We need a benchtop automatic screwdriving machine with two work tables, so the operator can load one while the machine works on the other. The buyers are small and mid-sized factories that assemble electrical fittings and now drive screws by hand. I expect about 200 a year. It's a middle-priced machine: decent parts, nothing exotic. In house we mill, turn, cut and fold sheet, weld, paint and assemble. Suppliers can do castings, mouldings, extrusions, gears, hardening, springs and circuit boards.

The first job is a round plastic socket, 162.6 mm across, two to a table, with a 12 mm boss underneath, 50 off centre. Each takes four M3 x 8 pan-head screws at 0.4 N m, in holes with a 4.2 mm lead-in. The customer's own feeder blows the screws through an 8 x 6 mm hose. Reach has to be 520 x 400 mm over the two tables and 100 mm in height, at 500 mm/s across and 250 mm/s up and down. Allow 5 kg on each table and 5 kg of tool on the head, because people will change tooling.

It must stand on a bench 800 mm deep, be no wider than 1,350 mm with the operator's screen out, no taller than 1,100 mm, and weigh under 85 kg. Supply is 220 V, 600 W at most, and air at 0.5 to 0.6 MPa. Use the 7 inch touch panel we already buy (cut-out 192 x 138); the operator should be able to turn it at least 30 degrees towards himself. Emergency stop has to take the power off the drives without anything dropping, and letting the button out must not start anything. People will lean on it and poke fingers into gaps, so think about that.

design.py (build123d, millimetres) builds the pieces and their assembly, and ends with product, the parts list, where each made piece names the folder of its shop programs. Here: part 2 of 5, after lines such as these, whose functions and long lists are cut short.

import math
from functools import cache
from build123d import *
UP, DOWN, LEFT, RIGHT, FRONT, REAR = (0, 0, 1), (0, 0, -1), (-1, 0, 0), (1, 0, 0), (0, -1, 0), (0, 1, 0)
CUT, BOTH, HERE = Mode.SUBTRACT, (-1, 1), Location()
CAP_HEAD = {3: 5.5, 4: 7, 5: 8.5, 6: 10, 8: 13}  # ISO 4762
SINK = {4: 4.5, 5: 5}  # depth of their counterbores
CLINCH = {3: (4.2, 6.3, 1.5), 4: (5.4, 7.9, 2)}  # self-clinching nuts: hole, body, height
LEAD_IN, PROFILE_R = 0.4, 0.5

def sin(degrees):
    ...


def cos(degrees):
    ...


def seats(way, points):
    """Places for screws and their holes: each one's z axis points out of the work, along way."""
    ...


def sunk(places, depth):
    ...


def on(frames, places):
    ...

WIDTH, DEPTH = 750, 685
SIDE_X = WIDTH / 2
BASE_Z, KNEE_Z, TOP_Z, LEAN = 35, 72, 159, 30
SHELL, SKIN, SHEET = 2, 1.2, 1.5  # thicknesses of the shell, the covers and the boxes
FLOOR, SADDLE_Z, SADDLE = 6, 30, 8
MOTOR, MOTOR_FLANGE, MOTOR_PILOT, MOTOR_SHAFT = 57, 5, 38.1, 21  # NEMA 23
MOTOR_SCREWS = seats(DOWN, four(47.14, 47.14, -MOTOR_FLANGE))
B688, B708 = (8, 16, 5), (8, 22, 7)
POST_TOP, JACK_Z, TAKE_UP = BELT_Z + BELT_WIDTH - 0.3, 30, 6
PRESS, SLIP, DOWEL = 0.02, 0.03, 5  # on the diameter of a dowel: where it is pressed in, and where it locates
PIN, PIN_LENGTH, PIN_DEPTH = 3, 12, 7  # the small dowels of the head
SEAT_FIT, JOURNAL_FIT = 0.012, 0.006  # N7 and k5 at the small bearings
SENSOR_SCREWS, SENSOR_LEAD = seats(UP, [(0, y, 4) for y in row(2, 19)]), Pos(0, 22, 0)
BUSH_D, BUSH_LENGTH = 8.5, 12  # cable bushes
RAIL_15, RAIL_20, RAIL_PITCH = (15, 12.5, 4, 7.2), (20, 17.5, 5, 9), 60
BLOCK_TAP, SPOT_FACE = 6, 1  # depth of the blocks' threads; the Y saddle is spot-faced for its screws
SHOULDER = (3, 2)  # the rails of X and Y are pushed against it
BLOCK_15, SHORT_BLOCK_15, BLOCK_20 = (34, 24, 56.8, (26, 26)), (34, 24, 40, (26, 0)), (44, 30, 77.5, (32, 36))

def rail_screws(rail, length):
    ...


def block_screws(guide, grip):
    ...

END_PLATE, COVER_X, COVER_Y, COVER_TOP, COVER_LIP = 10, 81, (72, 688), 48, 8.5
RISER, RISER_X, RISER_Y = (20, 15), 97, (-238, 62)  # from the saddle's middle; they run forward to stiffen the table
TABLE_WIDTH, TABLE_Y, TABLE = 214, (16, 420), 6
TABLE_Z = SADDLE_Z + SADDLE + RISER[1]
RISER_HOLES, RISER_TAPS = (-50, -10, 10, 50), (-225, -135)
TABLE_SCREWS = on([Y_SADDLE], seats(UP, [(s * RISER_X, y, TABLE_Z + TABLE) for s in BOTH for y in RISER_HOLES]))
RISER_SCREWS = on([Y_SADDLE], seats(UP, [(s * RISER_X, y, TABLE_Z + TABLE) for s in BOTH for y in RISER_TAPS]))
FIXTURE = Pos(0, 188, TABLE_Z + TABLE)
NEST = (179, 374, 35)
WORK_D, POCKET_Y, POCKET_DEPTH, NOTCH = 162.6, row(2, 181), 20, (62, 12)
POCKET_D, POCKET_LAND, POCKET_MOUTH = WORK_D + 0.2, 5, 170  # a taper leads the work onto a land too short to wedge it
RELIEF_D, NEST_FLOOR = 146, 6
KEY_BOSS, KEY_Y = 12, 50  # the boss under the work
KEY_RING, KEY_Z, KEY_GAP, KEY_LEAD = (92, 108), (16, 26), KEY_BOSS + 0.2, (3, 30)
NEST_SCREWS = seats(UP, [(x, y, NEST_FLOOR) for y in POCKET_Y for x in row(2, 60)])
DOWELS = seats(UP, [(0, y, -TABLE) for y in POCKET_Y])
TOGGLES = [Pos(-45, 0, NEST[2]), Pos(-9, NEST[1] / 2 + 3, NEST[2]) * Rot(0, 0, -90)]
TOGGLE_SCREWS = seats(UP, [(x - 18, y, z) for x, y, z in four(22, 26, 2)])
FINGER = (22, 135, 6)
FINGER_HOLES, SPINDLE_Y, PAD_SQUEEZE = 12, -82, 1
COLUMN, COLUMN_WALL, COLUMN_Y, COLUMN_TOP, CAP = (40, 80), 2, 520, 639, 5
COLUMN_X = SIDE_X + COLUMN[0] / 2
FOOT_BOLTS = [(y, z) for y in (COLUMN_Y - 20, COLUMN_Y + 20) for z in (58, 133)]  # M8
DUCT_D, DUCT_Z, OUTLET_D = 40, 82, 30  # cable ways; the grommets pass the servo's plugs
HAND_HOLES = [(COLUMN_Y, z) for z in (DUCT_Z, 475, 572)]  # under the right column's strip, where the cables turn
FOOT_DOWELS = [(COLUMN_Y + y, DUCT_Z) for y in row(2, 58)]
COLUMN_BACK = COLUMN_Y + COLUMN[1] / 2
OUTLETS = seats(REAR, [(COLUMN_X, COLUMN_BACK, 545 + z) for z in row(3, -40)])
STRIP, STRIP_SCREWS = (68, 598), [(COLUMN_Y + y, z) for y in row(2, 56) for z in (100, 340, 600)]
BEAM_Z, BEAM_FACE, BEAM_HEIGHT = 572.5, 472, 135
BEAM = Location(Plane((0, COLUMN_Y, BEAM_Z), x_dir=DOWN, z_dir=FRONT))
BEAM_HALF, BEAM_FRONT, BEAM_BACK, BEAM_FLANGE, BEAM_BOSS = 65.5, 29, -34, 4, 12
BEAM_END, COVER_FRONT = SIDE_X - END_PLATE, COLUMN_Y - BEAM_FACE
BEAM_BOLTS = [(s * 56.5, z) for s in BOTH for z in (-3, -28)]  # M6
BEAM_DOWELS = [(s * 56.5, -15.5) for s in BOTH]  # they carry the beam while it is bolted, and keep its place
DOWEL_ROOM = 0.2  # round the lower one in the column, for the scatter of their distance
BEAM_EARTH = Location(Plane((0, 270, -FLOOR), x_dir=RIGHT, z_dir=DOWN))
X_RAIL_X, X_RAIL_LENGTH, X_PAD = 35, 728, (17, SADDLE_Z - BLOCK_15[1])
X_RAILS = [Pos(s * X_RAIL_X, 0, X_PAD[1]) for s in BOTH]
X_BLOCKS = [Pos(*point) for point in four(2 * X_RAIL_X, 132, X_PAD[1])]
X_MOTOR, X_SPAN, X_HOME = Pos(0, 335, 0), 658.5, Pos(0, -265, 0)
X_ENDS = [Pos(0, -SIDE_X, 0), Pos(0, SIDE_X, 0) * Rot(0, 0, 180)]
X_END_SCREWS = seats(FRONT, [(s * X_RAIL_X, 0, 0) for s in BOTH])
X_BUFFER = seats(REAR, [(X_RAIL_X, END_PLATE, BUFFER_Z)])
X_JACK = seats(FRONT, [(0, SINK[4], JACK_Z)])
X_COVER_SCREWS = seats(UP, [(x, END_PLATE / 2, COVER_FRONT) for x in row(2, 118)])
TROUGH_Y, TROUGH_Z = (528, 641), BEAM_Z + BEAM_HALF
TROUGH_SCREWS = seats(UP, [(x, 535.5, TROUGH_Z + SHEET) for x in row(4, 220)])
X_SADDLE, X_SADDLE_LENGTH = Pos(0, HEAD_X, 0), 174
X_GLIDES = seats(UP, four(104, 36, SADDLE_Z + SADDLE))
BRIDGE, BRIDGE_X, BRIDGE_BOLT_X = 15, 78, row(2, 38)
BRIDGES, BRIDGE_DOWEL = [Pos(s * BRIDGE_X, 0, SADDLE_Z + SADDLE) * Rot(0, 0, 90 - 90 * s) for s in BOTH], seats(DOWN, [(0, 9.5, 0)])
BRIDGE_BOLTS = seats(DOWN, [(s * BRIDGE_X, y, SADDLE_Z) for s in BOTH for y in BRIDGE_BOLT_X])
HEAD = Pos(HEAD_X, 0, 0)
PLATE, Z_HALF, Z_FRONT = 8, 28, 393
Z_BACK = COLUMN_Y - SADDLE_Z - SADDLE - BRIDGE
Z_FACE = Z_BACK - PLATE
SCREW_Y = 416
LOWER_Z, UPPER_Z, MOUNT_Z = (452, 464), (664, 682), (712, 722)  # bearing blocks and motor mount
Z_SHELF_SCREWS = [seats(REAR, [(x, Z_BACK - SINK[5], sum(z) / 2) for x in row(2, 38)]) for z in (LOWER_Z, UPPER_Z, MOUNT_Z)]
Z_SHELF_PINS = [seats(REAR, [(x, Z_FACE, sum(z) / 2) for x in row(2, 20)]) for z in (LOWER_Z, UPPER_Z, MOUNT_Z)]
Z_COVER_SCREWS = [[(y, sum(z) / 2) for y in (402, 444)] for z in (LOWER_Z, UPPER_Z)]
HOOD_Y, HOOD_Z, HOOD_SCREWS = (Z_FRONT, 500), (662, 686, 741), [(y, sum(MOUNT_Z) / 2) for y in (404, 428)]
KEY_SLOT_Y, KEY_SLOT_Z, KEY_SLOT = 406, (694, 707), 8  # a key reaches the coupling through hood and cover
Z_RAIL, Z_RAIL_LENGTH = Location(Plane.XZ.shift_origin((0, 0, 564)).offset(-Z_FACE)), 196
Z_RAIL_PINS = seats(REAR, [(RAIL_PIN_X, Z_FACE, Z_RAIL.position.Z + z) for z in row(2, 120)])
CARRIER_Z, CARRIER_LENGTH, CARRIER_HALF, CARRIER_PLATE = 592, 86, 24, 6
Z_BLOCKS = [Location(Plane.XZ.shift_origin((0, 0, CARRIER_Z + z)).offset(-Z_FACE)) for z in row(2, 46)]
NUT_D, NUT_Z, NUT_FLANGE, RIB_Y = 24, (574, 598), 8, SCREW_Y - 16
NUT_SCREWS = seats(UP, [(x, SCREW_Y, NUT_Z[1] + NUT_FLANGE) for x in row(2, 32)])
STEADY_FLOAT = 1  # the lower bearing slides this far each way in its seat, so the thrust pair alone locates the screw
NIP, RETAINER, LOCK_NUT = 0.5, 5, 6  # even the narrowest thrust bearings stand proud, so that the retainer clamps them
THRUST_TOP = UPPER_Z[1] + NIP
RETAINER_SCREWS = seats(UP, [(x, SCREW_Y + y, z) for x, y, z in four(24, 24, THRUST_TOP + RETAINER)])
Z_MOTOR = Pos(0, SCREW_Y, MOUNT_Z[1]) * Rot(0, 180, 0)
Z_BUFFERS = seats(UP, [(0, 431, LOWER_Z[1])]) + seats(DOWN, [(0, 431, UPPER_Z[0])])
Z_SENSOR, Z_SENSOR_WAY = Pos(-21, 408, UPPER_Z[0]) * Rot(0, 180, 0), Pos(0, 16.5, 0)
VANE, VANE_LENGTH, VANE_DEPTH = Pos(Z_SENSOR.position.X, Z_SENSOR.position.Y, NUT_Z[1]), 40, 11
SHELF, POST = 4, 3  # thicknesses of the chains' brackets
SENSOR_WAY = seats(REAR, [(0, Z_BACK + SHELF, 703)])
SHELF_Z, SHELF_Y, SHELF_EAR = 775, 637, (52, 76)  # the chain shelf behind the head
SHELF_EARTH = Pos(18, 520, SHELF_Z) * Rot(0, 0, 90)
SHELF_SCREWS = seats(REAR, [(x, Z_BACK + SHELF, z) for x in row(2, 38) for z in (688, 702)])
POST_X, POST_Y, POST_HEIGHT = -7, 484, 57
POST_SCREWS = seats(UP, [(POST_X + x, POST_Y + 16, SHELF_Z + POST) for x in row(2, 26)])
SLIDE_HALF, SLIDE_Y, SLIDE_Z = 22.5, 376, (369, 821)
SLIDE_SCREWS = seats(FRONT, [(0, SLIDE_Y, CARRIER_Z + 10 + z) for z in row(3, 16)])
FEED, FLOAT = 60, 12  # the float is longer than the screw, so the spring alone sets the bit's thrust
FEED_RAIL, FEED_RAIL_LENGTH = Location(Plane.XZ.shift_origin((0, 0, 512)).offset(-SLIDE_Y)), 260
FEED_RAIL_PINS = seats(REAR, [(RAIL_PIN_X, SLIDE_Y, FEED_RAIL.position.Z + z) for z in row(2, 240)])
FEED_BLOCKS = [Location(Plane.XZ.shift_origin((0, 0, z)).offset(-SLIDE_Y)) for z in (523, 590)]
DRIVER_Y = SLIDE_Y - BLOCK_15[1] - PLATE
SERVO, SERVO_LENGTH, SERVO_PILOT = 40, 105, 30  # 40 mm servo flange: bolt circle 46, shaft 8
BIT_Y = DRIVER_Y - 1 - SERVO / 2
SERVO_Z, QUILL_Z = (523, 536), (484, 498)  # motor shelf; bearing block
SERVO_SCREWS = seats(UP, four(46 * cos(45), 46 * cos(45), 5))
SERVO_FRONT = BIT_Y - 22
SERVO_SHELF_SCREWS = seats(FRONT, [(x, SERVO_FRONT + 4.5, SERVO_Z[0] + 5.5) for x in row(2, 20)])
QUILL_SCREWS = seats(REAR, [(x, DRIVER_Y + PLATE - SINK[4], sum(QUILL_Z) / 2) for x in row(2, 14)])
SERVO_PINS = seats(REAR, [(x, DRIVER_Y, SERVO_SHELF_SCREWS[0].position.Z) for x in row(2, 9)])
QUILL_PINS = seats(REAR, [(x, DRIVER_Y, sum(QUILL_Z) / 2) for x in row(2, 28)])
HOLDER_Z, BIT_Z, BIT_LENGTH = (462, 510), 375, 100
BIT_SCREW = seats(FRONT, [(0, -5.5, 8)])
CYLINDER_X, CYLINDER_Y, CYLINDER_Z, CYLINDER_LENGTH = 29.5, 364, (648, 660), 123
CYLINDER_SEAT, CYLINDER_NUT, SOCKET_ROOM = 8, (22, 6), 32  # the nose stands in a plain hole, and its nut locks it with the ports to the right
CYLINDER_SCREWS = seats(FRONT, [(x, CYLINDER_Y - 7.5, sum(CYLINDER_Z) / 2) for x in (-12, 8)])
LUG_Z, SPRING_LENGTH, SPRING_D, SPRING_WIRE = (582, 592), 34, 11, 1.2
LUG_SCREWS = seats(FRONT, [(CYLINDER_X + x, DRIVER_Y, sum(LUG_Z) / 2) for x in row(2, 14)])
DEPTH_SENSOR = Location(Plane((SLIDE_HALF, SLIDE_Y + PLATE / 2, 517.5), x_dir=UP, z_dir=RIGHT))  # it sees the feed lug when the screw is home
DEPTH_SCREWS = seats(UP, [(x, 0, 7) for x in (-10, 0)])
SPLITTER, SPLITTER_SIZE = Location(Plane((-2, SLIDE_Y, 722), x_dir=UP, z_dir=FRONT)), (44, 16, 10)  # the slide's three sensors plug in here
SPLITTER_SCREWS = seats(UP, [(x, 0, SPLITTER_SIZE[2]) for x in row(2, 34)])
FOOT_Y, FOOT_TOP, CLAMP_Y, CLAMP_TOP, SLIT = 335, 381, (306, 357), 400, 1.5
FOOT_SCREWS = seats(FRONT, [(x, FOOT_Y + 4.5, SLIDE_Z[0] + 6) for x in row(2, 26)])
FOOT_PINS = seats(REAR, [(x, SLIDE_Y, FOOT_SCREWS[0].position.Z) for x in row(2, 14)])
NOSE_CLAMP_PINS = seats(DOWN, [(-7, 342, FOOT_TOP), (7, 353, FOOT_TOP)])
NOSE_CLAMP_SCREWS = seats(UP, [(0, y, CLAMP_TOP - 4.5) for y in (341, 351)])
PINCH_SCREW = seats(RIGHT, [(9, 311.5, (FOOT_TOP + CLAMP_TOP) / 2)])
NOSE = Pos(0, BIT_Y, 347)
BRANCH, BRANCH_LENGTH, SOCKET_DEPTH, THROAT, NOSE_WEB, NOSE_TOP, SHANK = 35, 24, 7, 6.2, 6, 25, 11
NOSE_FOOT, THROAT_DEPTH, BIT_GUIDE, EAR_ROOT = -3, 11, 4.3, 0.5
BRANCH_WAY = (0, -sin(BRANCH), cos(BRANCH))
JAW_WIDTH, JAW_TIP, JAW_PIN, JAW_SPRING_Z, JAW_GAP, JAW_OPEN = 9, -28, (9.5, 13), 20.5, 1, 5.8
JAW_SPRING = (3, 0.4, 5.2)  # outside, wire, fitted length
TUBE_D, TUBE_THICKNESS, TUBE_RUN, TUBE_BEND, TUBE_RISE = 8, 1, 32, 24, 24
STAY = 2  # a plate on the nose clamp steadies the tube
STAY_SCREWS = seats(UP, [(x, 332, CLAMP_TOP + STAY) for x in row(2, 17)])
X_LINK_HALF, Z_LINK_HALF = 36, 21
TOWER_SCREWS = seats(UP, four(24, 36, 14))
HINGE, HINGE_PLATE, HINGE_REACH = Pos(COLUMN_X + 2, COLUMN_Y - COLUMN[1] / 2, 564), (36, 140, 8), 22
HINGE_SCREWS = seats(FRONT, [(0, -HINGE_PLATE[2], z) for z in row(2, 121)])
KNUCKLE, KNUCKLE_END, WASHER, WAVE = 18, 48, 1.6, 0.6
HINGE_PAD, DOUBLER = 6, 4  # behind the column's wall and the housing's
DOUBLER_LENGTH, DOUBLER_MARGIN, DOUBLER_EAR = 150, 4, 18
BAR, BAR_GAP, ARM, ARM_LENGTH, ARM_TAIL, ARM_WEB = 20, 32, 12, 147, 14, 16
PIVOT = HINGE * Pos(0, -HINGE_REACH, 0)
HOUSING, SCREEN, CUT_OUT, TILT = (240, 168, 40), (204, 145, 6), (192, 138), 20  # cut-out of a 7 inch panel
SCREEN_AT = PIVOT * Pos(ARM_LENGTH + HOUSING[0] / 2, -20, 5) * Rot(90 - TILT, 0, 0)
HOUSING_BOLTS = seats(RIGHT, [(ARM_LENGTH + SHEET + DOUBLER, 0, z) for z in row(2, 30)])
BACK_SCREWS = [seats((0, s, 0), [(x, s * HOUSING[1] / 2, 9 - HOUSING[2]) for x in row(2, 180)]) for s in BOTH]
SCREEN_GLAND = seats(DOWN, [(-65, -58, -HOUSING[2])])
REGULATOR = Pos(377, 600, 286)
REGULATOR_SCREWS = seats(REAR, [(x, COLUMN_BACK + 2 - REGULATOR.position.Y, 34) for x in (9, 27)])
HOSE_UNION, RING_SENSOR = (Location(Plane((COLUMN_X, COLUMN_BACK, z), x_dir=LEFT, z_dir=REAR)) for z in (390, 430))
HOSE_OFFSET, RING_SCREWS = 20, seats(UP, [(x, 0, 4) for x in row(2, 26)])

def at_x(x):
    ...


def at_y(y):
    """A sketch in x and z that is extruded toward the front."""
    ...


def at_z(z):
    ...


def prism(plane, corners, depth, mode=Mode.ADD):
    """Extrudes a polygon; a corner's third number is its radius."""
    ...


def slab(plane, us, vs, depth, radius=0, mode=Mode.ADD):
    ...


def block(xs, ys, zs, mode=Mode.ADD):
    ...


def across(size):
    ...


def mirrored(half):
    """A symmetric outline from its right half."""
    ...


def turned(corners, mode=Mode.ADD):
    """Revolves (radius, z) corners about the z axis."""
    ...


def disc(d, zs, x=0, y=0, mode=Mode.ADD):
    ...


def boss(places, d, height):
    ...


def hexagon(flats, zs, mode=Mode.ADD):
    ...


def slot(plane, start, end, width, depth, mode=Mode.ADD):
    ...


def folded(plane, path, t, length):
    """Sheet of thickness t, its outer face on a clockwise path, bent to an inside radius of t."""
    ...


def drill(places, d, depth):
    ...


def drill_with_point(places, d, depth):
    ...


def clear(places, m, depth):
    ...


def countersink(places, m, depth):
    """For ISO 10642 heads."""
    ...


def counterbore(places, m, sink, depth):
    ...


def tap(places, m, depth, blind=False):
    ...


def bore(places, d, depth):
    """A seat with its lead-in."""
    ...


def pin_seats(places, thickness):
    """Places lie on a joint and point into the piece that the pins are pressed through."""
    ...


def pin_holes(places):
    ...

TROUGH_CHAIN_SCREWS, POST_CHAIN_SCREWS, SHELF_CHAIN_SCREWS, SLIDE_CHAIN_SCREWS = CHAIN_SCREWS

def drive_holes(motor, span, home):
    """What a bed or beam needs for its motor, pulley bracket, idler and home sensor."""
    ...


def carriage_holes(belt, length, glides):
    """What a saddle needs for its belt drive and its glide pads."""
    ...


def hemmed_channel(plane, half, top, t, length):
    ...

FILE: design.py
def make_table_riser():
    with BuildPart() as riser:
        block(across(RISER[0]), RISER_Y, (0, RISER[1]))
        clear(seats(UP, [(0, y, RISER[1]) for y in RISER_HOLES]), 5, RISER[1])
        tap(seats(UP, [(0, y, RISER[1]) for y in RISER_TAPS]), 5, RISER[1])
    return riser.part


def make_table():
    with BuildPart() as table:
        slab(at_z(TABLE_Z), across(TABLE_WIDTH), TABLE_Y, TABLE, 8)
        countersink(TABLE_SCREWS + RISER_SCREWS, 5, TABLE)
        tap(on([FIXTURE], NEST_SCREWS), 5, NEST_FLOOR + TABLE)
        tap(on([FIXTURE * TOGGLES[1]], TOGGLE_SCREWS), 4, NEST[2] + 2 + TABLE)
        drill(sunk(on([FIXTURE], DOWELS), -TABLE), DOWEL - PRESS, TABLE)
    return table.part


KEY_LEAD_DEPTH = KEY_LEAD[0] * cos(KEY_LEAD[1]) / sin(KEY_LEAD[1])


def make_nest():
    with BuildPart() as nest:
        slab(at_z(0), across(NEST[0]), across(NEST[1]), NEST[2], 6)
        pockets, depth = seats(UP, [(0, y, NEST[2]) for y in POCKET_Y]), NEST[2] - NEST_FLOOR
        with Locations(*pockets):
            Cone(POCKET_D / 2, POCKET_MOUTH / 2, POCKET_DEPTH - POCKET_LAND, align=(Align.CENTER, Align.CENTER, Align.MAX), mode=CUT)
        drill(pockets, POCKET_D, POCKET_DEPTH)
        drill(pockets, RELIEF_D, depth)
        for y in POCKET_Y:  # finger notches
            block(across(NEST[0]), (y - NOTCH[0] / 2, y + NOTCH[0] / 2), (NEST[2] - NOTCH[1], NEST[2]), CUT)
        boss(sunk(pockets, depth), KEY_RING[1], KEY_Z[1] - NEST_FLOOR)
        drill(pockets, KEY_RING[0], depth)
        gap = mirrored([(KEY_GAP / 2, KEY_Z[0]), (KEY_GAP / 2, KEY_Z[1] - KEY_LEAD_DEPTH), (KEY_GAP / 2 + KEY_LEAD[0], KEY_Z[1])])
        for y in POCKET_Y:
            prism(at_y(y + KEY_Y + 10), gap, 20, CUT)
        clear(NEST_SCREWS, 5, NEST_FLOOR)
        drill(sunk(DOWELS, -TABLE - NEST_FLOOR), DOWEL + SLIP, NEST_FLOOR)
        tap(sunk(on(TOGGLES[:1], TOGGLE_SCREWS), 2), 4, 13, blind=True)
    return nest.part


def make_toggle_riser():
    with BuildPart() as riser:
        block((-38, 2), across(40), (-NEST[2], 0))
        clear(sunk(TOGGLE_SCREWS, 2), 4, NEST[2])
    return riser.part


def make_finger():
    with BuildPart() as finger:
        half = FINGER[0] / 2
        prism(at_z(0), mirrored([(half, 12, 2), (half, 12 - FINGER[1], 6)]), FINGER[2])
        holes = [(s * FINGER_HOLES / 2, 0, 0) for s in BOTH] + [(0, s * FINGER_HOLES / 2, 0) for s in BOTH]
        tap(seats(DOWN, holes), 4, FINGER[2])
        tap(seats(DOWN, [(0, SPINDLE_Y, 0), (0, SPINDLE_Y - 22, 0)]), 5, FINGER[2])
    return finger.part


# ======================================================================== gantry
HEAD_BOLTS, HEAD_DOWELS = ([(COLUMN_Y - z, BEAM_Z - x) for x, z in points] for points in (BEAM_BOLTS, BEAM_DOWELS))


def column(hand):
    with BuildPart() as tube:
        with BuildSketch(at_z(BASE_Z)):
            with Locations((hand * COLUMN_X, COLUMN_Y)):
                RectangleRounded(*COLUMN, 2 * COLUMN_WALL)
                RectangleRounded(COLUMN[0] - 2 * COLUMN_WALL, COLUMN[1] - 2 * COLUMN_WALL, COLUMN_WALL, mode=CUT)
        extrude(amount=COLUMN_TOP - BASE_Z)
        inner, outer = (lambda points, x=x, way=way: seats((way, 0, 0), [(x, y, z) for y, z in points]) for x,
            way in ((hand * SIDE_X, -hand), (hand * (SIDE_X + COLUMN[0]), hand)))
        clear(inner(FOOT_BOLTS), 8, COLUMN_WALL)
        drill(inner(FOOT_DOWELS + HEAD_DOWELS[:1]), DOWEL + SLIP, COLUMN_WALL)
        drill(inner(HEAD_DOWELS[1:]), DOWEL + DOWEL_ROOM, COLUMN_WALL)
        clear(inner(HEAD_BOLTS), 6, COLUMN_WALL)
        drill(inner([(COLUMN_Y, DUCT_Z)]), DUCT_D + 1, COLUMN_WALL)
        drill(outer(FOOT_BOLTS), 15, COLUMN_WALL)  # access for the key
        drill(outer(HEAD_BOLTS), 11.5, COLUMN_WALL)
        tap(outer(STRIP_SCREWS), 3, COLUMN_WALL)  # short, blunt screws, which spare the cables inside
        if hand > 0:
            drill(OUTLETS, OUTLET_D, COLUMN_WALL)
            drill(outer(HAND_HOLES), DUCT_D + 1, COLUMN_WALL)
            clear(sunk(on([HINGE], HINGE_SCREWS), HINGE_PLATE[2]), 5, COLUMN_WALL)
            tap(sunk(on([REGULATOR], REGULATOR_SCREWS), 2) + [HOSE_UNION], 4, COLUMN_WALL)
            tap(sunk(on([RING_SENSOR], RING_SCREWS), 4), 3, COLUMN_WALL)
        else:
            drill(outer([(COLUMN_Y - JACK_Z, BEAM_Z)]), 6.5, COLUMN[0])  # the key reaches the X belt's jack screw
    return tube.part


def make_left_column():
    return column(-1)


def make_right_column():
    return column(1)


def make_hinge_pad():
    with BuildPart() as pad:
        block(across(20), (COLUMN_WALL, COLUMN_WALL + HINGE_PAD), across(HINGE_PLATE[1]))  # inside the right column
        tap(sunk(HINGE_SCREWS, HINGE_PLATE[2] + COLUMN_WALL), 5, HINGE_PAD)
    return pad.part


def column_cap(tower):
    with BuildPart() as cap:
        slab(at_z(-CAP), across(COLUMN[0]), across(COLUMN[1]), CAP, 2 * COLUMN_WALL)
        if tower:
            drill([HERE], BUSH_D, CAP)
            tap(TOWER_SCREWS, 4, 14 + CAP)
        else:
            tap([HERE], 16, CAP)
    return cap.part


def make_tower_cap():
    return column_cap(True)


def make_conduit_cap():
    return column_cap(False)


STRIP_Z = (BASE_Z + COLUMN_TOP) / 2


def make_column_strip():
    with BuildPart() as strip:
        slab(at_x(0), across(STRIP[0]), across(STRIP[1]), SKIN, 2)
        clear(seats(RIGHT, [(SKIN, y - COLUMN_Y, z - STRIP_Z) for y, z in STRIP_SCREWS]), 3, SKIN)
    return strip.part


def beam_section(stock=0):
    """stock: what the rail seats carry before they are milled."""
    pad, inner, root = X_PAD[0] / 2, BEAM_HALF - BEAM_FLANGE, BEAM_HALF - 15
    web, face, seat, lip = -FLOOR / 2, X_RAIL_X + RAIL_15[0] / 2, X_PAD[1] + stock, X_PAD[1] + SHOULDER[1]
    return mirrored([(X_RAIL_X - pad, 0), (X_RAIL_X - pad, seat), (face - stock, seat), (face - stock, lip), (face + SHOULDER[0], lip),
        (face + SHOULDER[0], 0), (root, 0), (root, web + BEAM_BOSS / 2),
                     (inner, web + BEAM_BOSS / 2), (inner, BEAM_FRONT), (BEAM_HALF, BEAM_FRONT), (BEAM_HALF, BEAM_BACK), (root, BEAM_BACK),
                     (root, BEAM_BACK + BEAM_BOSS),
                     (inner, BEAM_BACK + BEAM_BOSS), (inner, web - BEAM_BOSS / 2), (root, web - BEAM_BOSS / 2), (root, -FLOOR)])


def make_beam():
    with BuildPart() as beam:
        prism(at_y(BEAM_END), [corner if corner[1] > 0 and abs(corner[0]) <= X_RAIL_X + RAIL_15[0] / 2 else (*corner, PROFILE_R) for corner in beam_section()],
            2 * BEAM_END)
        tap(sunk(on(X_RAILS, rail_screws(RAIL_15, X_RAIL_LENGTH)), RAIL_15[3]), 4, X_PAD[1] + FLOOR)
        drive_holes(X_MOTOR, X_SPAN, X_HOME)
        tap(on(X_ENDS, seats(FRONT, [(x, END_PLATE, z) for x, z in BEAM_BOLTS])), 6, 16, blind=True)
        tap(sunk(on(X_ENDS, X_END_SCREWS), END_PLATE), 4, 12, blind=True)
        tap(sunk(on([BEAM.inverse()], TROUGH_SCREWS), SHEET), 3, BEAM_FLANGE)
        tap([BEAM_EARTH], 4, FLOOR)
    return beam.part


def make_beam_end_plate():
    with BuildPart() as plate:
        slab(at_y(END_PLATE), across(BEAM_HEIGHT - 2 * SKIN - 0.6), (-COLUMN[1] / 2, COVER_FRONT - SKIN), END_PLATE, 2)
        clear(seats(FRONT, [(x, 0, z) for x, z in BEAM_BOLTS]), 6, END_PLATE)
        countersink(X_END_SCREWS, 4, END_PLATE)
        drill(seats(FRONT, [(x, 0, z) for x, z in BEAM_DOWELS]), DOWEL - PRESS, END_PLATE)
        counterbore(X_JACK, 4, SINK[4], END_PLATE)
        tap(X_BUFFER, 4, END_PLATE)
        tap(sunk(X_COVER_SCREWS, SKIN), 3, 8, blind=True)
    return plate.part


def make_beam_cover():
    with BuildPart() as cover:
        hemmed_channel(at_y(SIDE_X), BEAM_HEIGHT / 2, COVER_FRONT, SKIN, WIDTH)
        for s in BOTH:  # the hems stop short of the end plates
            block(across(BEAM_HEIGHT), (s * (BEAM_END - 1), s * SIDE_X), (0, COVER_FRONT - COVER_LIP + 2 * SKIN), CUT)
            block(across(BEAM_HEIGHT - 2 * SKIN), (s * (BEAM_END - 1), s * SIDE_X), (0, COVER_FRONT - 3 * SKIN), CUT)
        clear(on(X_ENDS, X_COVER_SCREWS), 3, SKIN)
    return cover.part


def make_chain_trough():
    with BuildPart() as trough:
        left, right = -BEAM_END + 1, SIDE_X + 30
        folded(at_x(left), [(TROUGH_Y[0], TROUGH_Z + SHEET), (TROUGH_Y[1], TROUGH_Z + SHEET), (TROUGH_Y[1], TROUGH_Z - 12)], SHEET, right - left)
        slab(at_z(TROUGH_Z), (-left, right + 10), (TROUGH_Y[0] - 10, COLUMN_BACK + 2), SHEET, 1, CUT)  # round the column
        clear(TROUGH_SCREWS, 3, SHEET)
        drill(TROUGH_CHAIN_SCREWS, CLINCH[3][0], 4 + SHEET)
    return trough.part


def make_x_saddle():
    with BuildPart() as saddle:
        body, length, tongue = X_RAIL_X + 20, X_SADDLE_LENGTH / 2, BRIDGE_X + BRIDGE / 2
        prism(at_z(SADDLE_Z), mirrored([(body, -length, 3), (body, -Z_HALF, 4), (tongue, -Z_HALF, 2), (tongue, Z_HALF, 2), (body, Z_HALF, 4),
            (body, length, 3)]), SADDLE)
        clear(on(X_BLOCKS, block_screws(BLOCK_15, SADDLE)), 4, SADDLE)
        carriage_holes(HERE, X_SADDLE_LENGTH, X_GLIDES)
        clear(BRIDGE_BOLTS, 5, SADDLE)
        drill(sunk(on(BRIDGES, BRIDGE_DOWEL), -SADDLE), DOWEL + SLIP, SADDLE)
    return saddle.part


def make_bridge():
    with BuildPart() as bridge:
        block(across(BRIDGE), across(2 * Z_HALF), (0, BRIDGE))
        clear(seats(DOWN, [(0, y, 0) for y in BRIDGE_BOLT_X]), 5, BRIDGE)
        drill(BRIDGE_DOWEL, DOWEL - PRESS, BRIDGE)
    return bridge.part


# ======================================================================== Z module
def from_side(hand, points, layers=0):
    return seats((hand, 0, 0), [(hand * (Z_HALF + layers * SKIN), y, z) for y, z in points])


def make_z_back_plate():
    with BuildPart() as plate:
        slab(at_y(Z_BACK), across(2 * Z_HALF), (LOWER_Z[0] - 2, MOUNT_Z[1] + 3), PLATE)
        counterbore(sum(Z_SHELF_SCREWS, []), 5, SINK[5], PLATE)
        pin_seats(sum(Z_SHELF_PINS, Z_RAIL_PINS), PLATE)
        tap(sunk(on([Z_RAIL], rail_screws(RAIL_15, Z_RAIL_LENGTH)), RAIL_15[3]), 4, PLATE)
        tap(sunk(on([HEAD.inverse() * BEAM * X_SADDLE], BRIDGE_BOLTS), SADDLE + BRIDGE), 5, PLATE)
        drill(sunk(on(on([HEAD.inverse() * BEAM * X_SADDLE], BRIDGES), BRIDGE_DOWEL), BRIDGE), DOWEL + SLIP, PLATE)
        tap(sunk(SHELF_SCREWS, SHELF), 4, PLATE)
        drill(sunk(SENSOR_WAY, SHELF), BUSH_D, PLATE)
    return plate.part


def z_shelf(front, zs, screws, pins, side_holes):
    """A block that stands out from the back plate."""
    prism(at_z(zs[0]), mirrored([(Z_HALF, front, 2), (Z_HALF, Z_FACE)]), zs[1] - zs[0])
    tap(sunk(screws, PLATE - SINK[5]), 5, 11, blind=True)
    pin_holes(pins)
    tap(from_side(-1, side_holes) + from_side(1, side_holes), 3, 7, blind=True)


def make_lower_bearing_block():
    with BuildPart() as housing:
        z_shelf(Z_FRONT + SKIN, LOWER_Z, Z_SHELF_SCREWS[0], Z_SHELF_PINS[0], Z_COVER_SCREWS[0])
        top = seats(UP, [(0, SCREW_Y, LOWER_Z[1])])
        bore(top, B688[1], B688[2] + 2 * STEADY_FLOAT)
        drill(top, 13, LOWER_Z[1] - LOWER_Z[0])
        tap(Z_BUFFERS[:1], 4, LOWER_Z[1] - LOWER_Z[0])
    return housing.part


def make_upper_bearing_block():
    with BuildPart() as housing:
        z_shelf(Z_FRONT + SKIN, UPPER_Z, Z_SHELF_SCREWS[1], Z_SHELF_PINS[1], Z_COVER_SCREWS[1])
        top, height = seats(UP, [(0, SCREW_Y, UPPER_Z[1])]), UPPER_Z[1] - UPPER_Z[0]
        bore(top, B708[1], 2 * B708[2] - NIP)
        drill(top, 18, height)
        tap(sunk(RETAINER_SCREWS, RETAINER + NIP), 3, 6, blind=True)
        tap(Z_BUFFERS[1:], 4, height)
        tap(sunk(on([Z_SENSOR], SENSOR_SCREWS), 4), 3, 5, blind=True)
        drill([Z_SENSOR * Z_SENSOR_WAY], 4.5, height)
    return housing.part


def make_bearing_retainer():
    with BuildPart() as retainer:
        slab(at_z(THRUST_TOP), across(31.6), (SCREW_Y - 17, SCREW_Y + 17), RETAINER, 3)
        drill(seats(UP, [(0, SCREW_Y, THRUST_TOP + RETAINER)]), 18.5, RETAINER)
        clear(RETAINER_SCREWS, 3, RETAINER)
    return retainer.part


def make_z_motor_mount():
    with BuildPart() as mount:
        z_shelf(SCREW_Y - MOTOR / 2, MOUNT_Z, Z_SHELF_SCREWS[2], Z_SHELF_PINS[2], HOOD_SCREWS)
        bore(seats(UP, [(0, SCREW_Y, MOUNT_Z[1])]), MOTOR_PILOT + 0.1, MOUNT_Z[1] - MOUNT_Z[0])
        tap(sunk(on([Z_MOTOR], MOTOR_SCREWS), MOTOR_FLANGE), 4, MOUNT_Z[1] - MOUNT_Z[0])
    return mount.part


def make_nut_carrier():
    with BuildPart() as carrier:
        back, front = Z_FACE - SHORT_BLOCK_15[1], SLIDE_Y + PLATE
        ends = (CARRIER_Z - CARRIER_LENGTH / 2, CARRIER_Z + CARRIER_LENGTH / 2)
        block(across(2 * CARRIER_HALF), (back - CARRIER_PLATE, back), ends)
        block(across(2 * CARRIER_HALF), (RIB_Y, back), NUT_Z)
        block(across(18), (front, RIB_Y), ends)
        bore(seats(UP, [(0, SCREW_Y, NUT_Z[1])]), NUT_D + 0.5, NUT_Z[1] - NUT_Z[0])  # the nut floats into line before it is screwed down
        drill([VANE], PIN - PRESS, VANE_DEPTH)
        tap(sunk(NUT_SCREWS, NUT_FLANGE), 4, 10, blind=True)
        clear(on(Z_BLOCKS, block_screws(SHORT_BLOCK_15, CARRIER_PLATE)), 4, CARRIER_PLATE)
        tap(sunk(SLIDE_SCREWS, PLATE), 5, 10, blind=True)
    return carrier.part


def z_cover(hand):
    with BuildPart() as cover:
        outside = Z_HALF + SKIN
        folded(at_z(LOWER_Z[0]), [(outside, Z_BACK), (outside, Z_FRONT), (11, Z_FRONT)], SKIN, MOUNT_Z[0] - 1 - LOWER_Z[0])
        clear(from_side(1, sum(Z_COVER_SCREWS, []), 1), 3, SKIN)
        slot(at_x(Z_HALF), (KEY_SLOT_Y, KEY_SLOT_Z[0]), (KEY_SLOT_Y, MOUNT_Z[1]), KEY_SLOT, SKIN, CUT)
        if hand < 0:
            mirror(about=Plane.YZ, mode=Mode.REPLACE)
    return cover.part


def make_left_z_cover():
    return z_cover(-1)


def make_right_z_cover():
    return z_cover(1)


def hood_half(hand):
    with BuildPart() as hood:
        outside = Z_HALF + 2 * SKIN
        folded(at_z(HOOD_Z[0]), [(0.5, HOOD_Y[1]), (outside, HOOD_Y[1]), (outside, HOOD_Y[0])], SKIN, HOOD_Z[2] - HOOD_Z[0])  # the halves meet at the back
        slab(at_x(0), (HOOD_Y[0] - 10, Z_BACK + 1), (HOOD_Z[0] - 10, HOOD_Z[1]), outside, 2, CUT)
        clear(from_side(1, HOOD_SCREWS, 2), 3, SKIN)
        slot(at_x(outside - SKIN), *((KEY_SLOT_Y, z) for z in KEY_SLOT_Z), KEY_SLOT, SKIN, CUT)
        if hand < 0:
            mirror(about=Plane.YZ, mode=Mode.REPLACE)
    return hood.part


def make_left_hood():
    return hood_half(-1)


def make_right_hood():
    return hood_half(1)


def make_chain_shelf():
    with BuildPart() as shelf:
        folded(at_x(-Z_HALF), [(Z_BACK, UPPER_Z[1] - 2), (Z_BACK, SHELF_Z), (SHELF_Y, SHELF_Z)], SHELF, 2 * Z_HALF)
        left, front = -SHELF_EAR[0], SHELF_Y - SHELF_EAR[1]
        prism(at_z(SHELF_Z - SHELF), [(-Z_HALF, SHELF_Y), (left, SHELF_Y, 3), (left, front, 3), (-Z_HALF, front)], SHELF)
        clear(SHELF_SCREWS, 4, SHELF)
        drill(SENSOR_WAY, BUSH_D + 0.5, SHELF)
        tap(POST_SCREWS, 4, POST + SHELF)
        tap([SHELF_EARTH], 4, SHELF)
        tap(on([HEAD.inverse()], SHELF_CHAIN_SCREWS), 3, 3 + SHELF)
    return shelf.part


def make_chain_post():
    with BuildPart() as post:
        back = POST_Y - POST
        folded(at_x(POST_X - Z_LINK_HALF), [(POST_Y + 24, SHELF_Z), (back, SHELF_Z), (back, SHELF_Z + POST_HEIGHT)], POST, 2 * Z_LINK_HALF)
        clear(POST_SCREWS, 4, POST)
        tap(on([HEAD.inverse()], POST_CHAIN_SCREWS), 3, 3 + POST)
    return post.part


# ======================================================================== slide, driver and nose
def make_slide_plate():
    with BuildPart() as plate:
        slab(at_y(SLIDE_Y + PLATE), across(2 * SLIDE_HALF), SLIDE_Z, PLATE)
        countersink(SLIDE_SCREWS, 5, PLATE)
        holes = on([FEED_RAIL], rail_screws(RAIL_15, FEED_RAIL_LENGTH)) + CYLINDER_SCREWS + FOOT_SCREWS
        tap(seats(FRONT, [(hole.position.X, SLIDE_Y, hole.position.Z) for hole in holes]), 4, PLATE)
        pin_seats(FEED_RAIL_PINS + FOOT_PINS, PLATE)
        tap(on([HEAD.inverse()], SLIDE_CHAIN_SCREWS), 3, 3 + PLATE)
        tap(sunk(on([SPLITTER], SPLITTER_SCREWS), SPLITTER_SIZE[2]), 3, PLATE)
        tap(sunk(on([DEPTH_SENSOR], DEPTH_SCREWS), 7), 3, 7, blind=True)
    return plate.part


def make_cylinder_bracket():
    with BuildPart() as bracket:
        front = 2 * CYLINDER_Y - SLIDE_Y
        prism(at_z(CYLINDER_Z[0]), [(-SLIDE_HALF, SLIDE_Y), (-SLIDE_HALF, front, 2), (CYLINDER_X + 12, front, 6), (CYLINDER_X + 12, SLIDE_Y, 6)],
            CYLINDER_Z[1] - CYLINDER_Z[0])
        block([CYLINDER_X + x for x in across(SOCKET_ROOM)], (front, SLIDE_Y), (CYLINDER_Z[0], CYLINDER_Z[1] - CYLINDER_SEAT), CUT)
        drill(seats(UP, [(CYLINDER_X, CYLINDER_Y, CYLINDER_Z[1])]), 16.5, CYLINDER_SEAT)
        counterbore(CYLINDER_SCREWS, 4, 4.5, 20)
    return bracket.part


def make_driver_plate():
    with BuildPart() as plate:
        half, top, ear = SERVO / 2, 618, LUG_Z[0] - 3
        prism(at_y(DRIVER_Y + PLATE), [(-half, QUILL_Z[0], 1), (half, QUILL_Z[0], 1), (half, ear, 3), (CYLINDER_X + 12, ear, 2), (CYLINDER_X + 12, LUG_Z[1] + 6, 2),
            (half, top, 2), (-half, top, 2)], PLATE)
        countersink(on(FEED_BLOCKS, block_screws(BLOCK_15, PLATE)), 4, PLATE)
        counterbore(QUILL_SCREWS, 4, SINK[4], PLATE)
        pin_seats(QUILL_PINS + SERVO_PINS, PLATE)
        tap(seats(FRONT, [(screw.position.X, DRIVER_Y, screw.position.Z) for screw in SERVO_SHELF_SCREWS]), 4, PLATE)
        clear(LUG_SCREWS, 3, PLATE)
    return plate.part


SERVO_AT = Pos(0, BIT_Y, SERVO_Z[1])

def make_servo_shelf():
    with BuildPart() as shelf:
        height = SERVO_Z[1] - SERVO_Z[0]
        prism(at_z(SERVO_Z[0]), mirrored([(24, SERVO_FRONT, 2), (24, DRIVER_Y)]), height)
        bore([SERVO_AT], SERVO_PILOT + 0.1, 3)
        drill([SERVO_AT], 11, height)
        tap(sunk(on([SERVO_AT], SERVO_SCREWS), 5), 4, height)
        counterbore(SERVO_SHELF_SCREWS, 4, 4.5, DRIVER_Y - SERVO_FRONT)
        pin_holes(SERVO_PINS)
    return shelf.part


def make_spindle_block():
    with BuildPart() as housing:
        prism(at_z(QUILL_Z[0]), mirrored([(10, BIT_Y - 12, 8), (18, DRIVER_Y - 9), (18, DRIVER_Y)]), QUILL_Z[1] - QUILL_Z[0])
        below = seats(DOWN, [(0, BIT_Y, QUILL_Z[0])])
        bore(below, B688[1] - SEAT_FIT, 2 * B688[2])
        drill(below, 13, QUILL_Z[1] - QUILL_Z[0])
        tap(sunk(QUILL_SCREWS, PLATE - SINK[4]), 4, 10, blind=True)
        pin_holes(QUILL_PINS)
    return housing.part


COLLAR, HOLDER_LENGTH, JOURNAL = QUILL_Z[0] - HOLDER_Z[0], HOLDER_Z[1] - HOLDER_Z[0], (B688[0] + JOURNAL_FIT) / 2
HOLDER_PROFILE = [(0, 0), (4.5, 0), (6, 1.5), (6, COLLAR - 1), (5.2, COLLAR - 1), (5.2, COLLAR), (JOURNAL, COLLAR), (JOURNAL, HOLDER_LENGTH - LEAD_IN),
                  (JOURNAL - LEAD_IN, HOLDER_LENGTH), (0, HOLDER_LENGTH)]
BIT_BORE, BIT_PILOT, BIT_GRIP = 4.03, 3.8, BIT_Z + BIT_LENGTH - HOLDER_Z[0]


def make_bit_holder():
    with BuildPart() as holder:
        turned(HOLDER_PROFILE)
        drill(seats(DOWN, [(0, 0, 0)]), BIT_BORE, BIT_GRIP)
        drill(seats(DOWN, [(0, 0, 0)]), BIT_PILOT, BIT_GRIP + 1)
        tap(sunk(BIT_SCREW, -0.5), 4, 6)
    return holder.part


def make_feed_lug():
    with BuildPart() as lug:
        height, back = LUG_Z[1] - LUG_Z[0], DRIVER_Y + PLATE
        prism(at_z(LUG_Z[0]), [(CYLINDER_X - 11, back), (CYLINDER_X + 11, back), (CYLINDER_X + 11, CYLINDER_Y + 9, 4), (CYLINDER_X - 11, CYLINDER_Y + 9, 4)],
            height)
        bore(seats(UP, [(CYLINDER_X, CYLINDER_Y, LUG_Z[1])]), 6.2, height)
        tap(sunk(LUG_SCREWS, PLATE), 3, 9.5, blind=True)
    return lug.part


ROD_NECK, ROD_TAP = LUG_Z[1] - LUG_Z[0] + SPRING_LENGTH, 8
ROD_TOP, ROD_THREAD = ROD_NECK + 15, (-9, 1.5)
PISTON_TIP = LUG_Z[0] + ROD_TOP - 6.5 - CYLINDER_Z[1]  # from the cylinder's shoulder
ROD_STOP = LUG_Z[1] - LUG_Z[0] + FLOAT  # the step inside the spring ends the driver's float
ROD_PROFILE = [(0, -9), (2.3, -9), (3, -8.3), (3, ROD_STOP), (4.1, ROD_STOP), (4.1, ROD_NECK), (5.5, ROD_NECK), (5.5, ROD_TOP - 0.5), (5, ROD_TOP),
    (0, ROD_TOP)]


def make_push_rod():
    with BuildPart() as rod:
        turned(ROD_PROFILE)
        tap(seats(UP, [(0, 0, ROD_TOP)]), 6, ROD_TAP, blind=True)
        drill(seats(RIGHT, [(5.5, 0, ROD_NECK + 2)]), 2.5, 11)  # a pin holds it while the nuts are tightened
    return rod.part


def coil(outside, wire, length):
    with BuildPart() as spring:
        disc(outside, (0, length))
        disc(outside - 2 * wire, (0, length), mode=CUT)
    return spring.part


def make_float_spring():
    return coil(SPRING_D, SPRING_WIRE, SPRING_LENGTH)


def make_jaw_spring():
    return coil(*JAW_SPRING)


def make_nose_foot():
    with BuildPart() as foot:
        height = FOOT_TOP - SLIDE_Z[0]
        prism(at_z(SLIDE_Z[0]), mirrored([(18, FOOT_Y, 1), (18, SLIDE_Y)]), height)
        counterbore(FOOT_SCREWS, 4, 4.5, SLIDE_Y - FOOT_Y)
        tap(seats(UP, [(0, screw.position.Y, FOOT_TOP) for screw in NOSE_CLAMP_SCREWS]), 4, height)
        pin_holes(FOOT_PINS)
        pin_seats(NOSE_CLAMP_PINS, height)
    return foot.part


def make_nose_clamp():
    with BuildPart() as clamp:
        height = CLAMP_TOP - FOOT_TOP
        prism(at_z(FOOT_TOP), mirrored([(13, CLAMP_Y[0], 2), (13, CLAMP_Y[1], 6)]), height)
        bore(seats(UP, [(0, BIT_Y, CLAMP_TOP)]), SHANK, height)
        counterbore(NOSE_CLAMP_SCREWS, 4, 4.5, height)
        pin_holes(NOSE_CLAMP_PINS)
        tap(sunk(STAY_SCREWS, STAY), 3, 6, blind=True)
        counterbore(PINCH_SCREW, 3, 4, 9)
        tap(sunk(PINCH_SCREW, 9), 3, 13)
        block(across(SLIT), (CLAMP_Y[0], BIT_Y), (FOOT_TOP, CLAMP_TOP), CUT)
    return clamp.part


def along_branch(s, out=0):
    """(y, z) of the point s up the feed branch and out to its front."""
    return -s * sin(BRANCH) - out * cos(BRANCH), s * cos(BRANCH) - out * sin(BRANCH)


BRANCH_MOUTH = seats(BRANCH_WAY, [(0, *along_branch(BRANCH_LENGTH))])
JAW_SIDES = [HERE, Rot(0, 0, 180)]
SHANK_TOP = CLAMP_TOP - NOSE.position.Z


def make_nose():
    with BuildPart() as nose:
        prism(at_x(-NOSE_WEB), [(8, NOSE_TOP), (8, 5), (5, NOSE_FOOT), (along_branch(0.5, 6)[0], NOSE_FOOT), along_branch(BRANCH_LENGTH, 6),
            along_branch(BRANCH_LENGTH, -6), (-8, NOSE_TOP)], 2 * NOSE_WEB)
        for s in BOTH:  # ears for the jaws' pins
            block(across(25), (s * (JAW_WIDTH / 2 + 0.1), s * 8), (8, 20))
        fillet([edge for edge in nose.edges() if abs(abs(edge.center().X) - NOSE_WEB) < 0.01 and edge.is_interior], EAR_ROOT)
        disc(SHANK - 0.04, (NOSE_TOP, SHANK_TOP))
        fillet(nose.edges().filter_by(GeomType.CIRCLE).filter_by_position(Axis.Z, NOSE_TOP - 0.01, NOSE_TOP + 0.01), EAR_ROOT)
        drill(seats(UP, [(0, 0, SHANK_TOP)]), BIT_GUIDE, SHANK_TOP)
        drill_with_point(seats(DOWN, [(0, 0, NOSE_FOOT)]), THROAT, THROAT_DEPTH)
        drill(BRANCH_MOUTH, THROAT - 0.2, BRANCH_LENGTH)
        drill_with_point(BRANCH_MOUTH, TUBE_D + 0.1, SOCKET_DEPTH)
        drill(on(JAW_SIDES, seats(RIGHT, [(NOSE_WEB, 0, JAW_SPRING_Z)])), JAW_SPRING[0] + 0.2, 1.5)
        drill(seats(REAR, [(s * JAW_PIN[0], 8, JAW_PIN[1]) for s in BOTH]), 2.5, 16)
    return nose.part


# The screw's head slides down the wide groove and rests 5 above the tips, where that groove slants out of the jaw.
# On this ramp it spreads the jaws without touching their lips, while the narrow groove guides the shank
JAW_TOP, HEAD_SEAT, GROOVES, RAMP = -3.5, JAW_TIP + 6, (6, 3.3), 30
FUNNEL_D, FUNNEL_DEPTH = 7.2, 6  # the jaws' mouth is wider than the nose's throat, so the screw's point meets no ledge


def make_jaw():
    with BuildPart() as jaw:
        inner, top = NOSE_WEB + JAW_GAP, JAW_PIN[1] + 10
        stop = [(inner, 9), (NOSE_WEB, 5), (NOSE_WEB, 2), (inner, -1)]  # it rests on the nose, which centres the shut jaws
        prism(at_y(JAW_WIDTH / 2), [(0, JAW_TIP), (3.5, JAW_TIP), (5, JAW_TIP + 9), (12.5, 0, 6), (12.5, top, 1), (inner, top), *stop, (inner, JAW_TOP, 1.6),
            (0, JAW_TOP)], JAW_WIDTH)
        disc(GROOVES[0], (HEAD_SEAT, JAW_TOP), mode=CUT)
        with Locations((0, 0, JAW_TOP)):
            Cone(GROOVES[0] / 2, FUNNEL_D / 2, FUNNEL_DEPTH, align=(Align.CENTER, Align.CENTER, Align.MAX), mode=CUT)
        with Locations((0, 0, HEAD_SEAT)):
            Sphere(GROOVES[0] / 2, rotation=(0, 0, 180), mode=CUT)
        drill([Pos(0, 0, HEAD_SEAT) * Rot(0, RAMP, 180)], GROOVES[0], 2 * GROOVES[0])
        disc(GROOVES[1], (JAW_TIP, HEAD_SEAT), mode=CUT)
        drill(seats(REAR, [(JAW_PIN[0], JAW_WIDTH / 2, JAW_PIN[1])]), 2.7, JAW_WIDTH)
        drill(seats(LEFT, [(inner, 0, JAW_SPRING_Z)]), JAW_SPRING[0] + 0.2, JAW_SPRING[2] - 1.5 - JAW_GAP)
    return jaw.part


TUBE_START = (0, *along_branch(BRANCH_LENGTH - SOCKET_DEPTH))


def feed_tube_path():
    with BuildLine() as path:
        run = Line(TUBE_START, Vector(TUBE_START) + Vector(BRANCH_WAY) * TUBE_RUN)
        bend = TangentArc(run @ 1, run @ 1 + Vector(0, -TUBE_BEND * (1 - cos(BRANCH)), TUBE_BEND * sin(BRANCH)), tangent=BRANCH_WAY)
        Line(bend @ 1, bend @ 1 + Vector(0, 0, TUBE_RISE))
    return path.wire()


def make_feed_tube():
    path = feed_tube_path()
    with BuildPart() as tube:
        with BuildSketch(Plane(TUBE_START, z_dir=BRANCH_WAY)):
            Circle(TUBE_D / 2)
            Circle(TUBE_D / 2 - TUBE_THICKNESS, mode=CUT)
        sweep(path=path)
    return tube.part


TUBE_TOP = NOSE * Pos(feed_tube_path() @ 1)


def make_tube_stay():
    with BuildPart() as stay:
        y, top = TUBE_TOP.position.Y, CLAMP_TOP + STAY
        prism(at_z(CLAMP_TOP), mirrored([(7, y - 7, 5), (13, CLAMP_Y[0] + 6), (13, NOSE_CLAMP_SCREWS[0].position.Y - 4.5, 2)]), STAY)
        drill(seats(UP, [(0, y, top)]), TUBE_D + 0.3, STAY)
        drill(seats(UP, [(0, BIT_Y, top)]), 14, STAY)  # the bit holder comes down just to its top
        clear(STAY_SCREWS, 3, STAY)
    return stay.part


# ======================================================================== screen
KNUCKLES = [across(BAR_GAP - 2 * WASHER), (BAR_GAP / 2 + BAR + WAVE, KNUCKLE_END), (-KNUCKLE_END, -BAR_GAP / 2 - BAR - WAVE)]
KNUCKLE_R = 8
# The heads stand in the outer knuckles and press the arm onto the middle one, so the friction can be set
PIVOT_SCREWS = [seat for s in (1, -1) for seat in seats((0, 0, s), [(0, 0, s * KNUCKLES[1][0])])]


def make_screen_hinge():
    with BuildPart() as hinge:
        end = (HINGE_PLATE[1] - HINGE_PLATE[0]) / 2
        slot(at_y(0), (0, -end), (0, end), HINGE_PLATE[0], HINGE_PLATE[2])
        for z0, z1 in KNUCKLES:
            prism(at_z(z0), mirrored([(KNUCKLE / 2, -HINGE_REACH - KNUCKLE / 2, KNUCKLE_R), (KNUCKLE / 2, -HINGE_PLATE[2])]), z1 - z0)
        countersink(HINGE_SCREWS, 5, HINGE_PLATE[2])
        pivots = on([Pos(0, -HINGE_REACH, 0)], PIVOT_SCREWS)
        drill(sunk(pivots, -KNUCKLE_END), CAP_HEAD[6] + 0.2, KNUCKLE_END)
        tap(pivots[:1], 6, 2 * KNUCKLE_END)
    return hinge.part


def make_screen_arm():
    with BuildPart() as arm:
        high, low, web = BAR_GAP / 2 + BAR, BAR_GAP / 2, ARM_LENGTH - ARM_WEB
        prism(at_y(ARM / 2), [(-ARM_TAIL, high), (ARM_LENGTH, high), (ARM_LENGTH, -high), (-ARM_TAIL, -high), (-ARM_TAIL, -low), (web, -low, 4.5),
            (web, low, 4.5), (-ARM_TAIL, low)], ARM)
        drill(PIVOT_SCREWS, 6.2, KNUCKLE_END)
        tap(sunk(HOUSING_BOLTS, SHEET + DOUBLER), 5, 12, blind=True)
    return arm.part


def make_screen_housing():
    with BuildPart() as housing:
        x, y, depth, gap = HOUSING[0] / 2, HOUSING[1] / 2, HOUSING[2], 2 * SHEET
        folded(at_y(y - gap), [(-x, -depth), (-x, 0), (x, 0), (x, -depth)], SHEET, 2 * (y - gap))
        folded(at_x(gap - x), [(-y, -depth), (-y, 0), (y, 0), (y, -depth)], SHEET, 2 * (x - gap))
        for s in BOTH:  # the end walls reach over the corners
            block((s * (x - SHEET), s * x), across(2 * y), (-depth, -gap - SHEET))
        slab(at_z(-SHEET), across(CUT_OUT[0]), across(CUT_OUT[1]), SHEET, 1, CUT)
        clear(on([SCREEN_AT.inverse() * PIVOT], HOUSING_BOLTS), 5, SHEET + DOUBLER)
        clear(sum(BACK_SCREWS, []), 3, SHEET)
    return housing.part


def make_housing_doubler():
    with BuildPart() as doubler:
        wall, end = HOUSING[1] / 2 - SHEET, DOUBLER_LENGTH / 2
        front, shoulder, rear = -DOUBLER_MARGIN, -DOUBLER_MARGIN - DOUBLER_EAR, DOUBLER_MARGIN - HOUSING[2]
        prism(at_x(SHEET - HOUSING[0] / 2), mirrored([(wall, front), (wall, shoulder), (end, shoulder, 3), (end, rear, 3)]), DOUBLER)
        clear(on([SCREEN_AT.inverse() * PIVOT], HOUSING_BOLTS), 5, DOUBLER)
    return doubler.part


def make_screen_back():
    with BuildPart() as back:
        x, y, depth = HOUSING[0] / 2 - SHEET - 0.5, HOUSING[1] / 2 - SHEET, HOUSING[2]
        folded(at_x(-x), [(y, 15 - depth), (y, -depth), (-y, -depth), (-y, 15 - depth)], SHEET, 2 * x)
        drill(sunk(sum(BACK_SCREWS, []), SHEET), CLINCH[3][0], SHEET)
        drill(SCREEN_GLAND, 20.5, SHEET)
    return back.part


# ======================================================================== standard parts
@cache
def screw(standard, d, length):
    with BuildPart() as part:
        r, tip = d / 2, min(0.12 * d, 0.6)
        shank = [(0, -length), (r - tip, -length), (r, tip - length)]
        key, top = {3: 2, 4: 2.5, 5: 3, 6: 4}.get(d), 0
        if standard == "ISO4762":
            head, key, top = CAP_HEAD[d] / 2, {3: 2.5, 4: 3, 5: 4, 6: 5, 8: 6}[d], d
            turned(shank + [(r, 0), (head, 0), (head, 0.9 * d), (0.9 * head, d), (0, d)])
        elif standard == "ISO7380":
            top = 0.55 * d
            turned(shank + [(r, 0), (0.95 * d, 0), (0.95 * d, 0.08 * d), (0.86 * d, 0.22 * d), (0.66 * d, 0.41 * d), (0.4 * d, top), (0, top)])
        elif standard == "ISO10642":
            turned(shank + [(r, -0.62 * d), (1.12 * d, 0), (0, 0)])
        elif standard == "ISO4026":
            key = d / 2
            turned(shank + [(r, 0), (0, 0)])
        else:
            key, head, top = None, 0.933 * d, 0.8 * d
            turned(shank + [(r, 0), (head, 0), (head, 0.36 * d), (0.54 * d, top), (r, top), (0.18 * d, 0.2 * d), (0, 0.2 * d)])
        if key:
            hexagon(key, (top - 0.45 * d, top), CUT)
    return part.part


@cache
def ring(bore_d, outside, height):
    with BuildPart() as part:
        disc(outside, (0, height))
        disc(bore_d, (0, height), mode=CUT)
    return part.part


@cache
def nut(d, flats, height):
    with BuildPart() as part:
        hexagon(flats, (0, height))
        turned([(d / 2, 0), (flats / 2, 0), (flats * 0.6, flats * 0.07), (flats * 0.6, height - flats * 0.07), (flats / 2, height), (d / 2, height)],
            Mode.INTERSECT)
    return part.part


def locking_nut(m):
    """ISO 10511, with its nylon insert."""
    with BuildPart() as part:
        flats, steel, height = {4: (7, 3.2, 5), 6: (10, 5.2, 7)}[m]
        add(nut(m, flats, steel))
        turned([(m / 2, steel), (0.47 * flats, steel), (0.4 * flats, height), (m / 2, height)])
    return part.part


@cache
def clinch_nut(m):
    with BuildPart() as part:
        shank, body, height = CLINCH[m]
        turned([(m / 2, -0.9), (shank / 2, -0.9), (shank / 2, 0), (body / 2, 0), (body / 2, height), (m / 2, height)])
    return part.part


def pin(d, length):
    with BuildPart() as part:
        turned([(0, 0), (0.4 * d, 0), (d / 2, 0.1 * d), (d / 2, length - 0.1 * d), (0.4 * d, length), (0, length)])
    return part.part


# ======================================================================== bought units: guides and drives
def rail(size, length):
    width, height, m, grip = size
    with BuildPart() as part:
        half = width / 2
        prism(at_y(length / 2), mirrored([(half, 0), (half, 0.3 * height), (half - 2, 0.45 * height), (half - 2, 0.62 * height), (half, 0.78 * height),
            (half, height - 1), (half - 1, height)]), length)
        drill(sunk(rail_screws(size, length), grip - height), CAP_HEAD[m] + 0.5, height - grip)
        clear(rail_screws(size, length), m, grip)
    return part.part


SEAL = 6  # the end cap with its wiper


def guide_section(size, y0, y1, width, top):
    half, height = size[0] / 2 + 0.05, size[1]
    block(across(width), (y0, y1), (4.5, top))
    prism(at_y(y1), mirrored([(half, 0), (half, 0.3 * height + 0.1), (half - 2, 0.45 * height + 0.1), (half - 2, 0.62 * height - 0.1),
        (half, 0.78 * height - 0.1), (half, height + 0.05)]), y1 - y0, CUT)


def guide_block(size, guide):
    with BuildPart() as part:
        guide_section(size, SEAL - guide[2] / 2, guide[2] / 2 - SEAL, guide[0], guide[1])
        drill(block_screws(guide, 0), size[2], BLOCK_TAP)
    return part.part


def guide_seal(size, guide):
    with BuildPart() as part:
        guide_section(size, 0, SEAL, guide[0] - 1, guide[1] - 1)
    return part.part


def seal_places(blocks, guide):
    return on(blocks, [Pos(0, -guide[2] / 2, 0), Pos(0, guide[2] / 2 - SEAL, 0)])


def motor_case(size, length, flange, screws, pilot, pilot_height):
    """A square motor, its face on z = 0; the last quarter is the encoder's cover."""
    with BuildPart() as case:
        slab(at_z(-flange), across(size), across(size), flange, 3)
        for half, z0, z1 in ((size / 2, -0.78 * length, -flange), (size / 2 - 0.7, -length, -0.78 * length)):
            corner = [(0.3 * size, -half), (0.3 * size, -0.3 * size, 3), (half, -0.3 * size)]
            prism(at_z(z0), mirrored(corner + [(u, -v, *rest) for u, v, *rest in reversed(corner)]), z1 - z0)
        disc(pilot, (0, pilot_height))
        drill(seats(UP, [(hole.position.X, hole.position.Y, 0) for hole in screws]), 4.5, flange)
        disc(8.1, (-0.75 * length, pilot_height), mode=CUT)
        disc(size / 2 + 0.4, (-0.65 * length, -10), mode=CUT)
        if size == SERVO:  # sockets of the power and encoder leads
            for z in (-0.3 * length, -0.85 * length):
                block((size / 2 - 1, size / 2 + 7), across(16), (z - 9, z + 9))
    return case.part
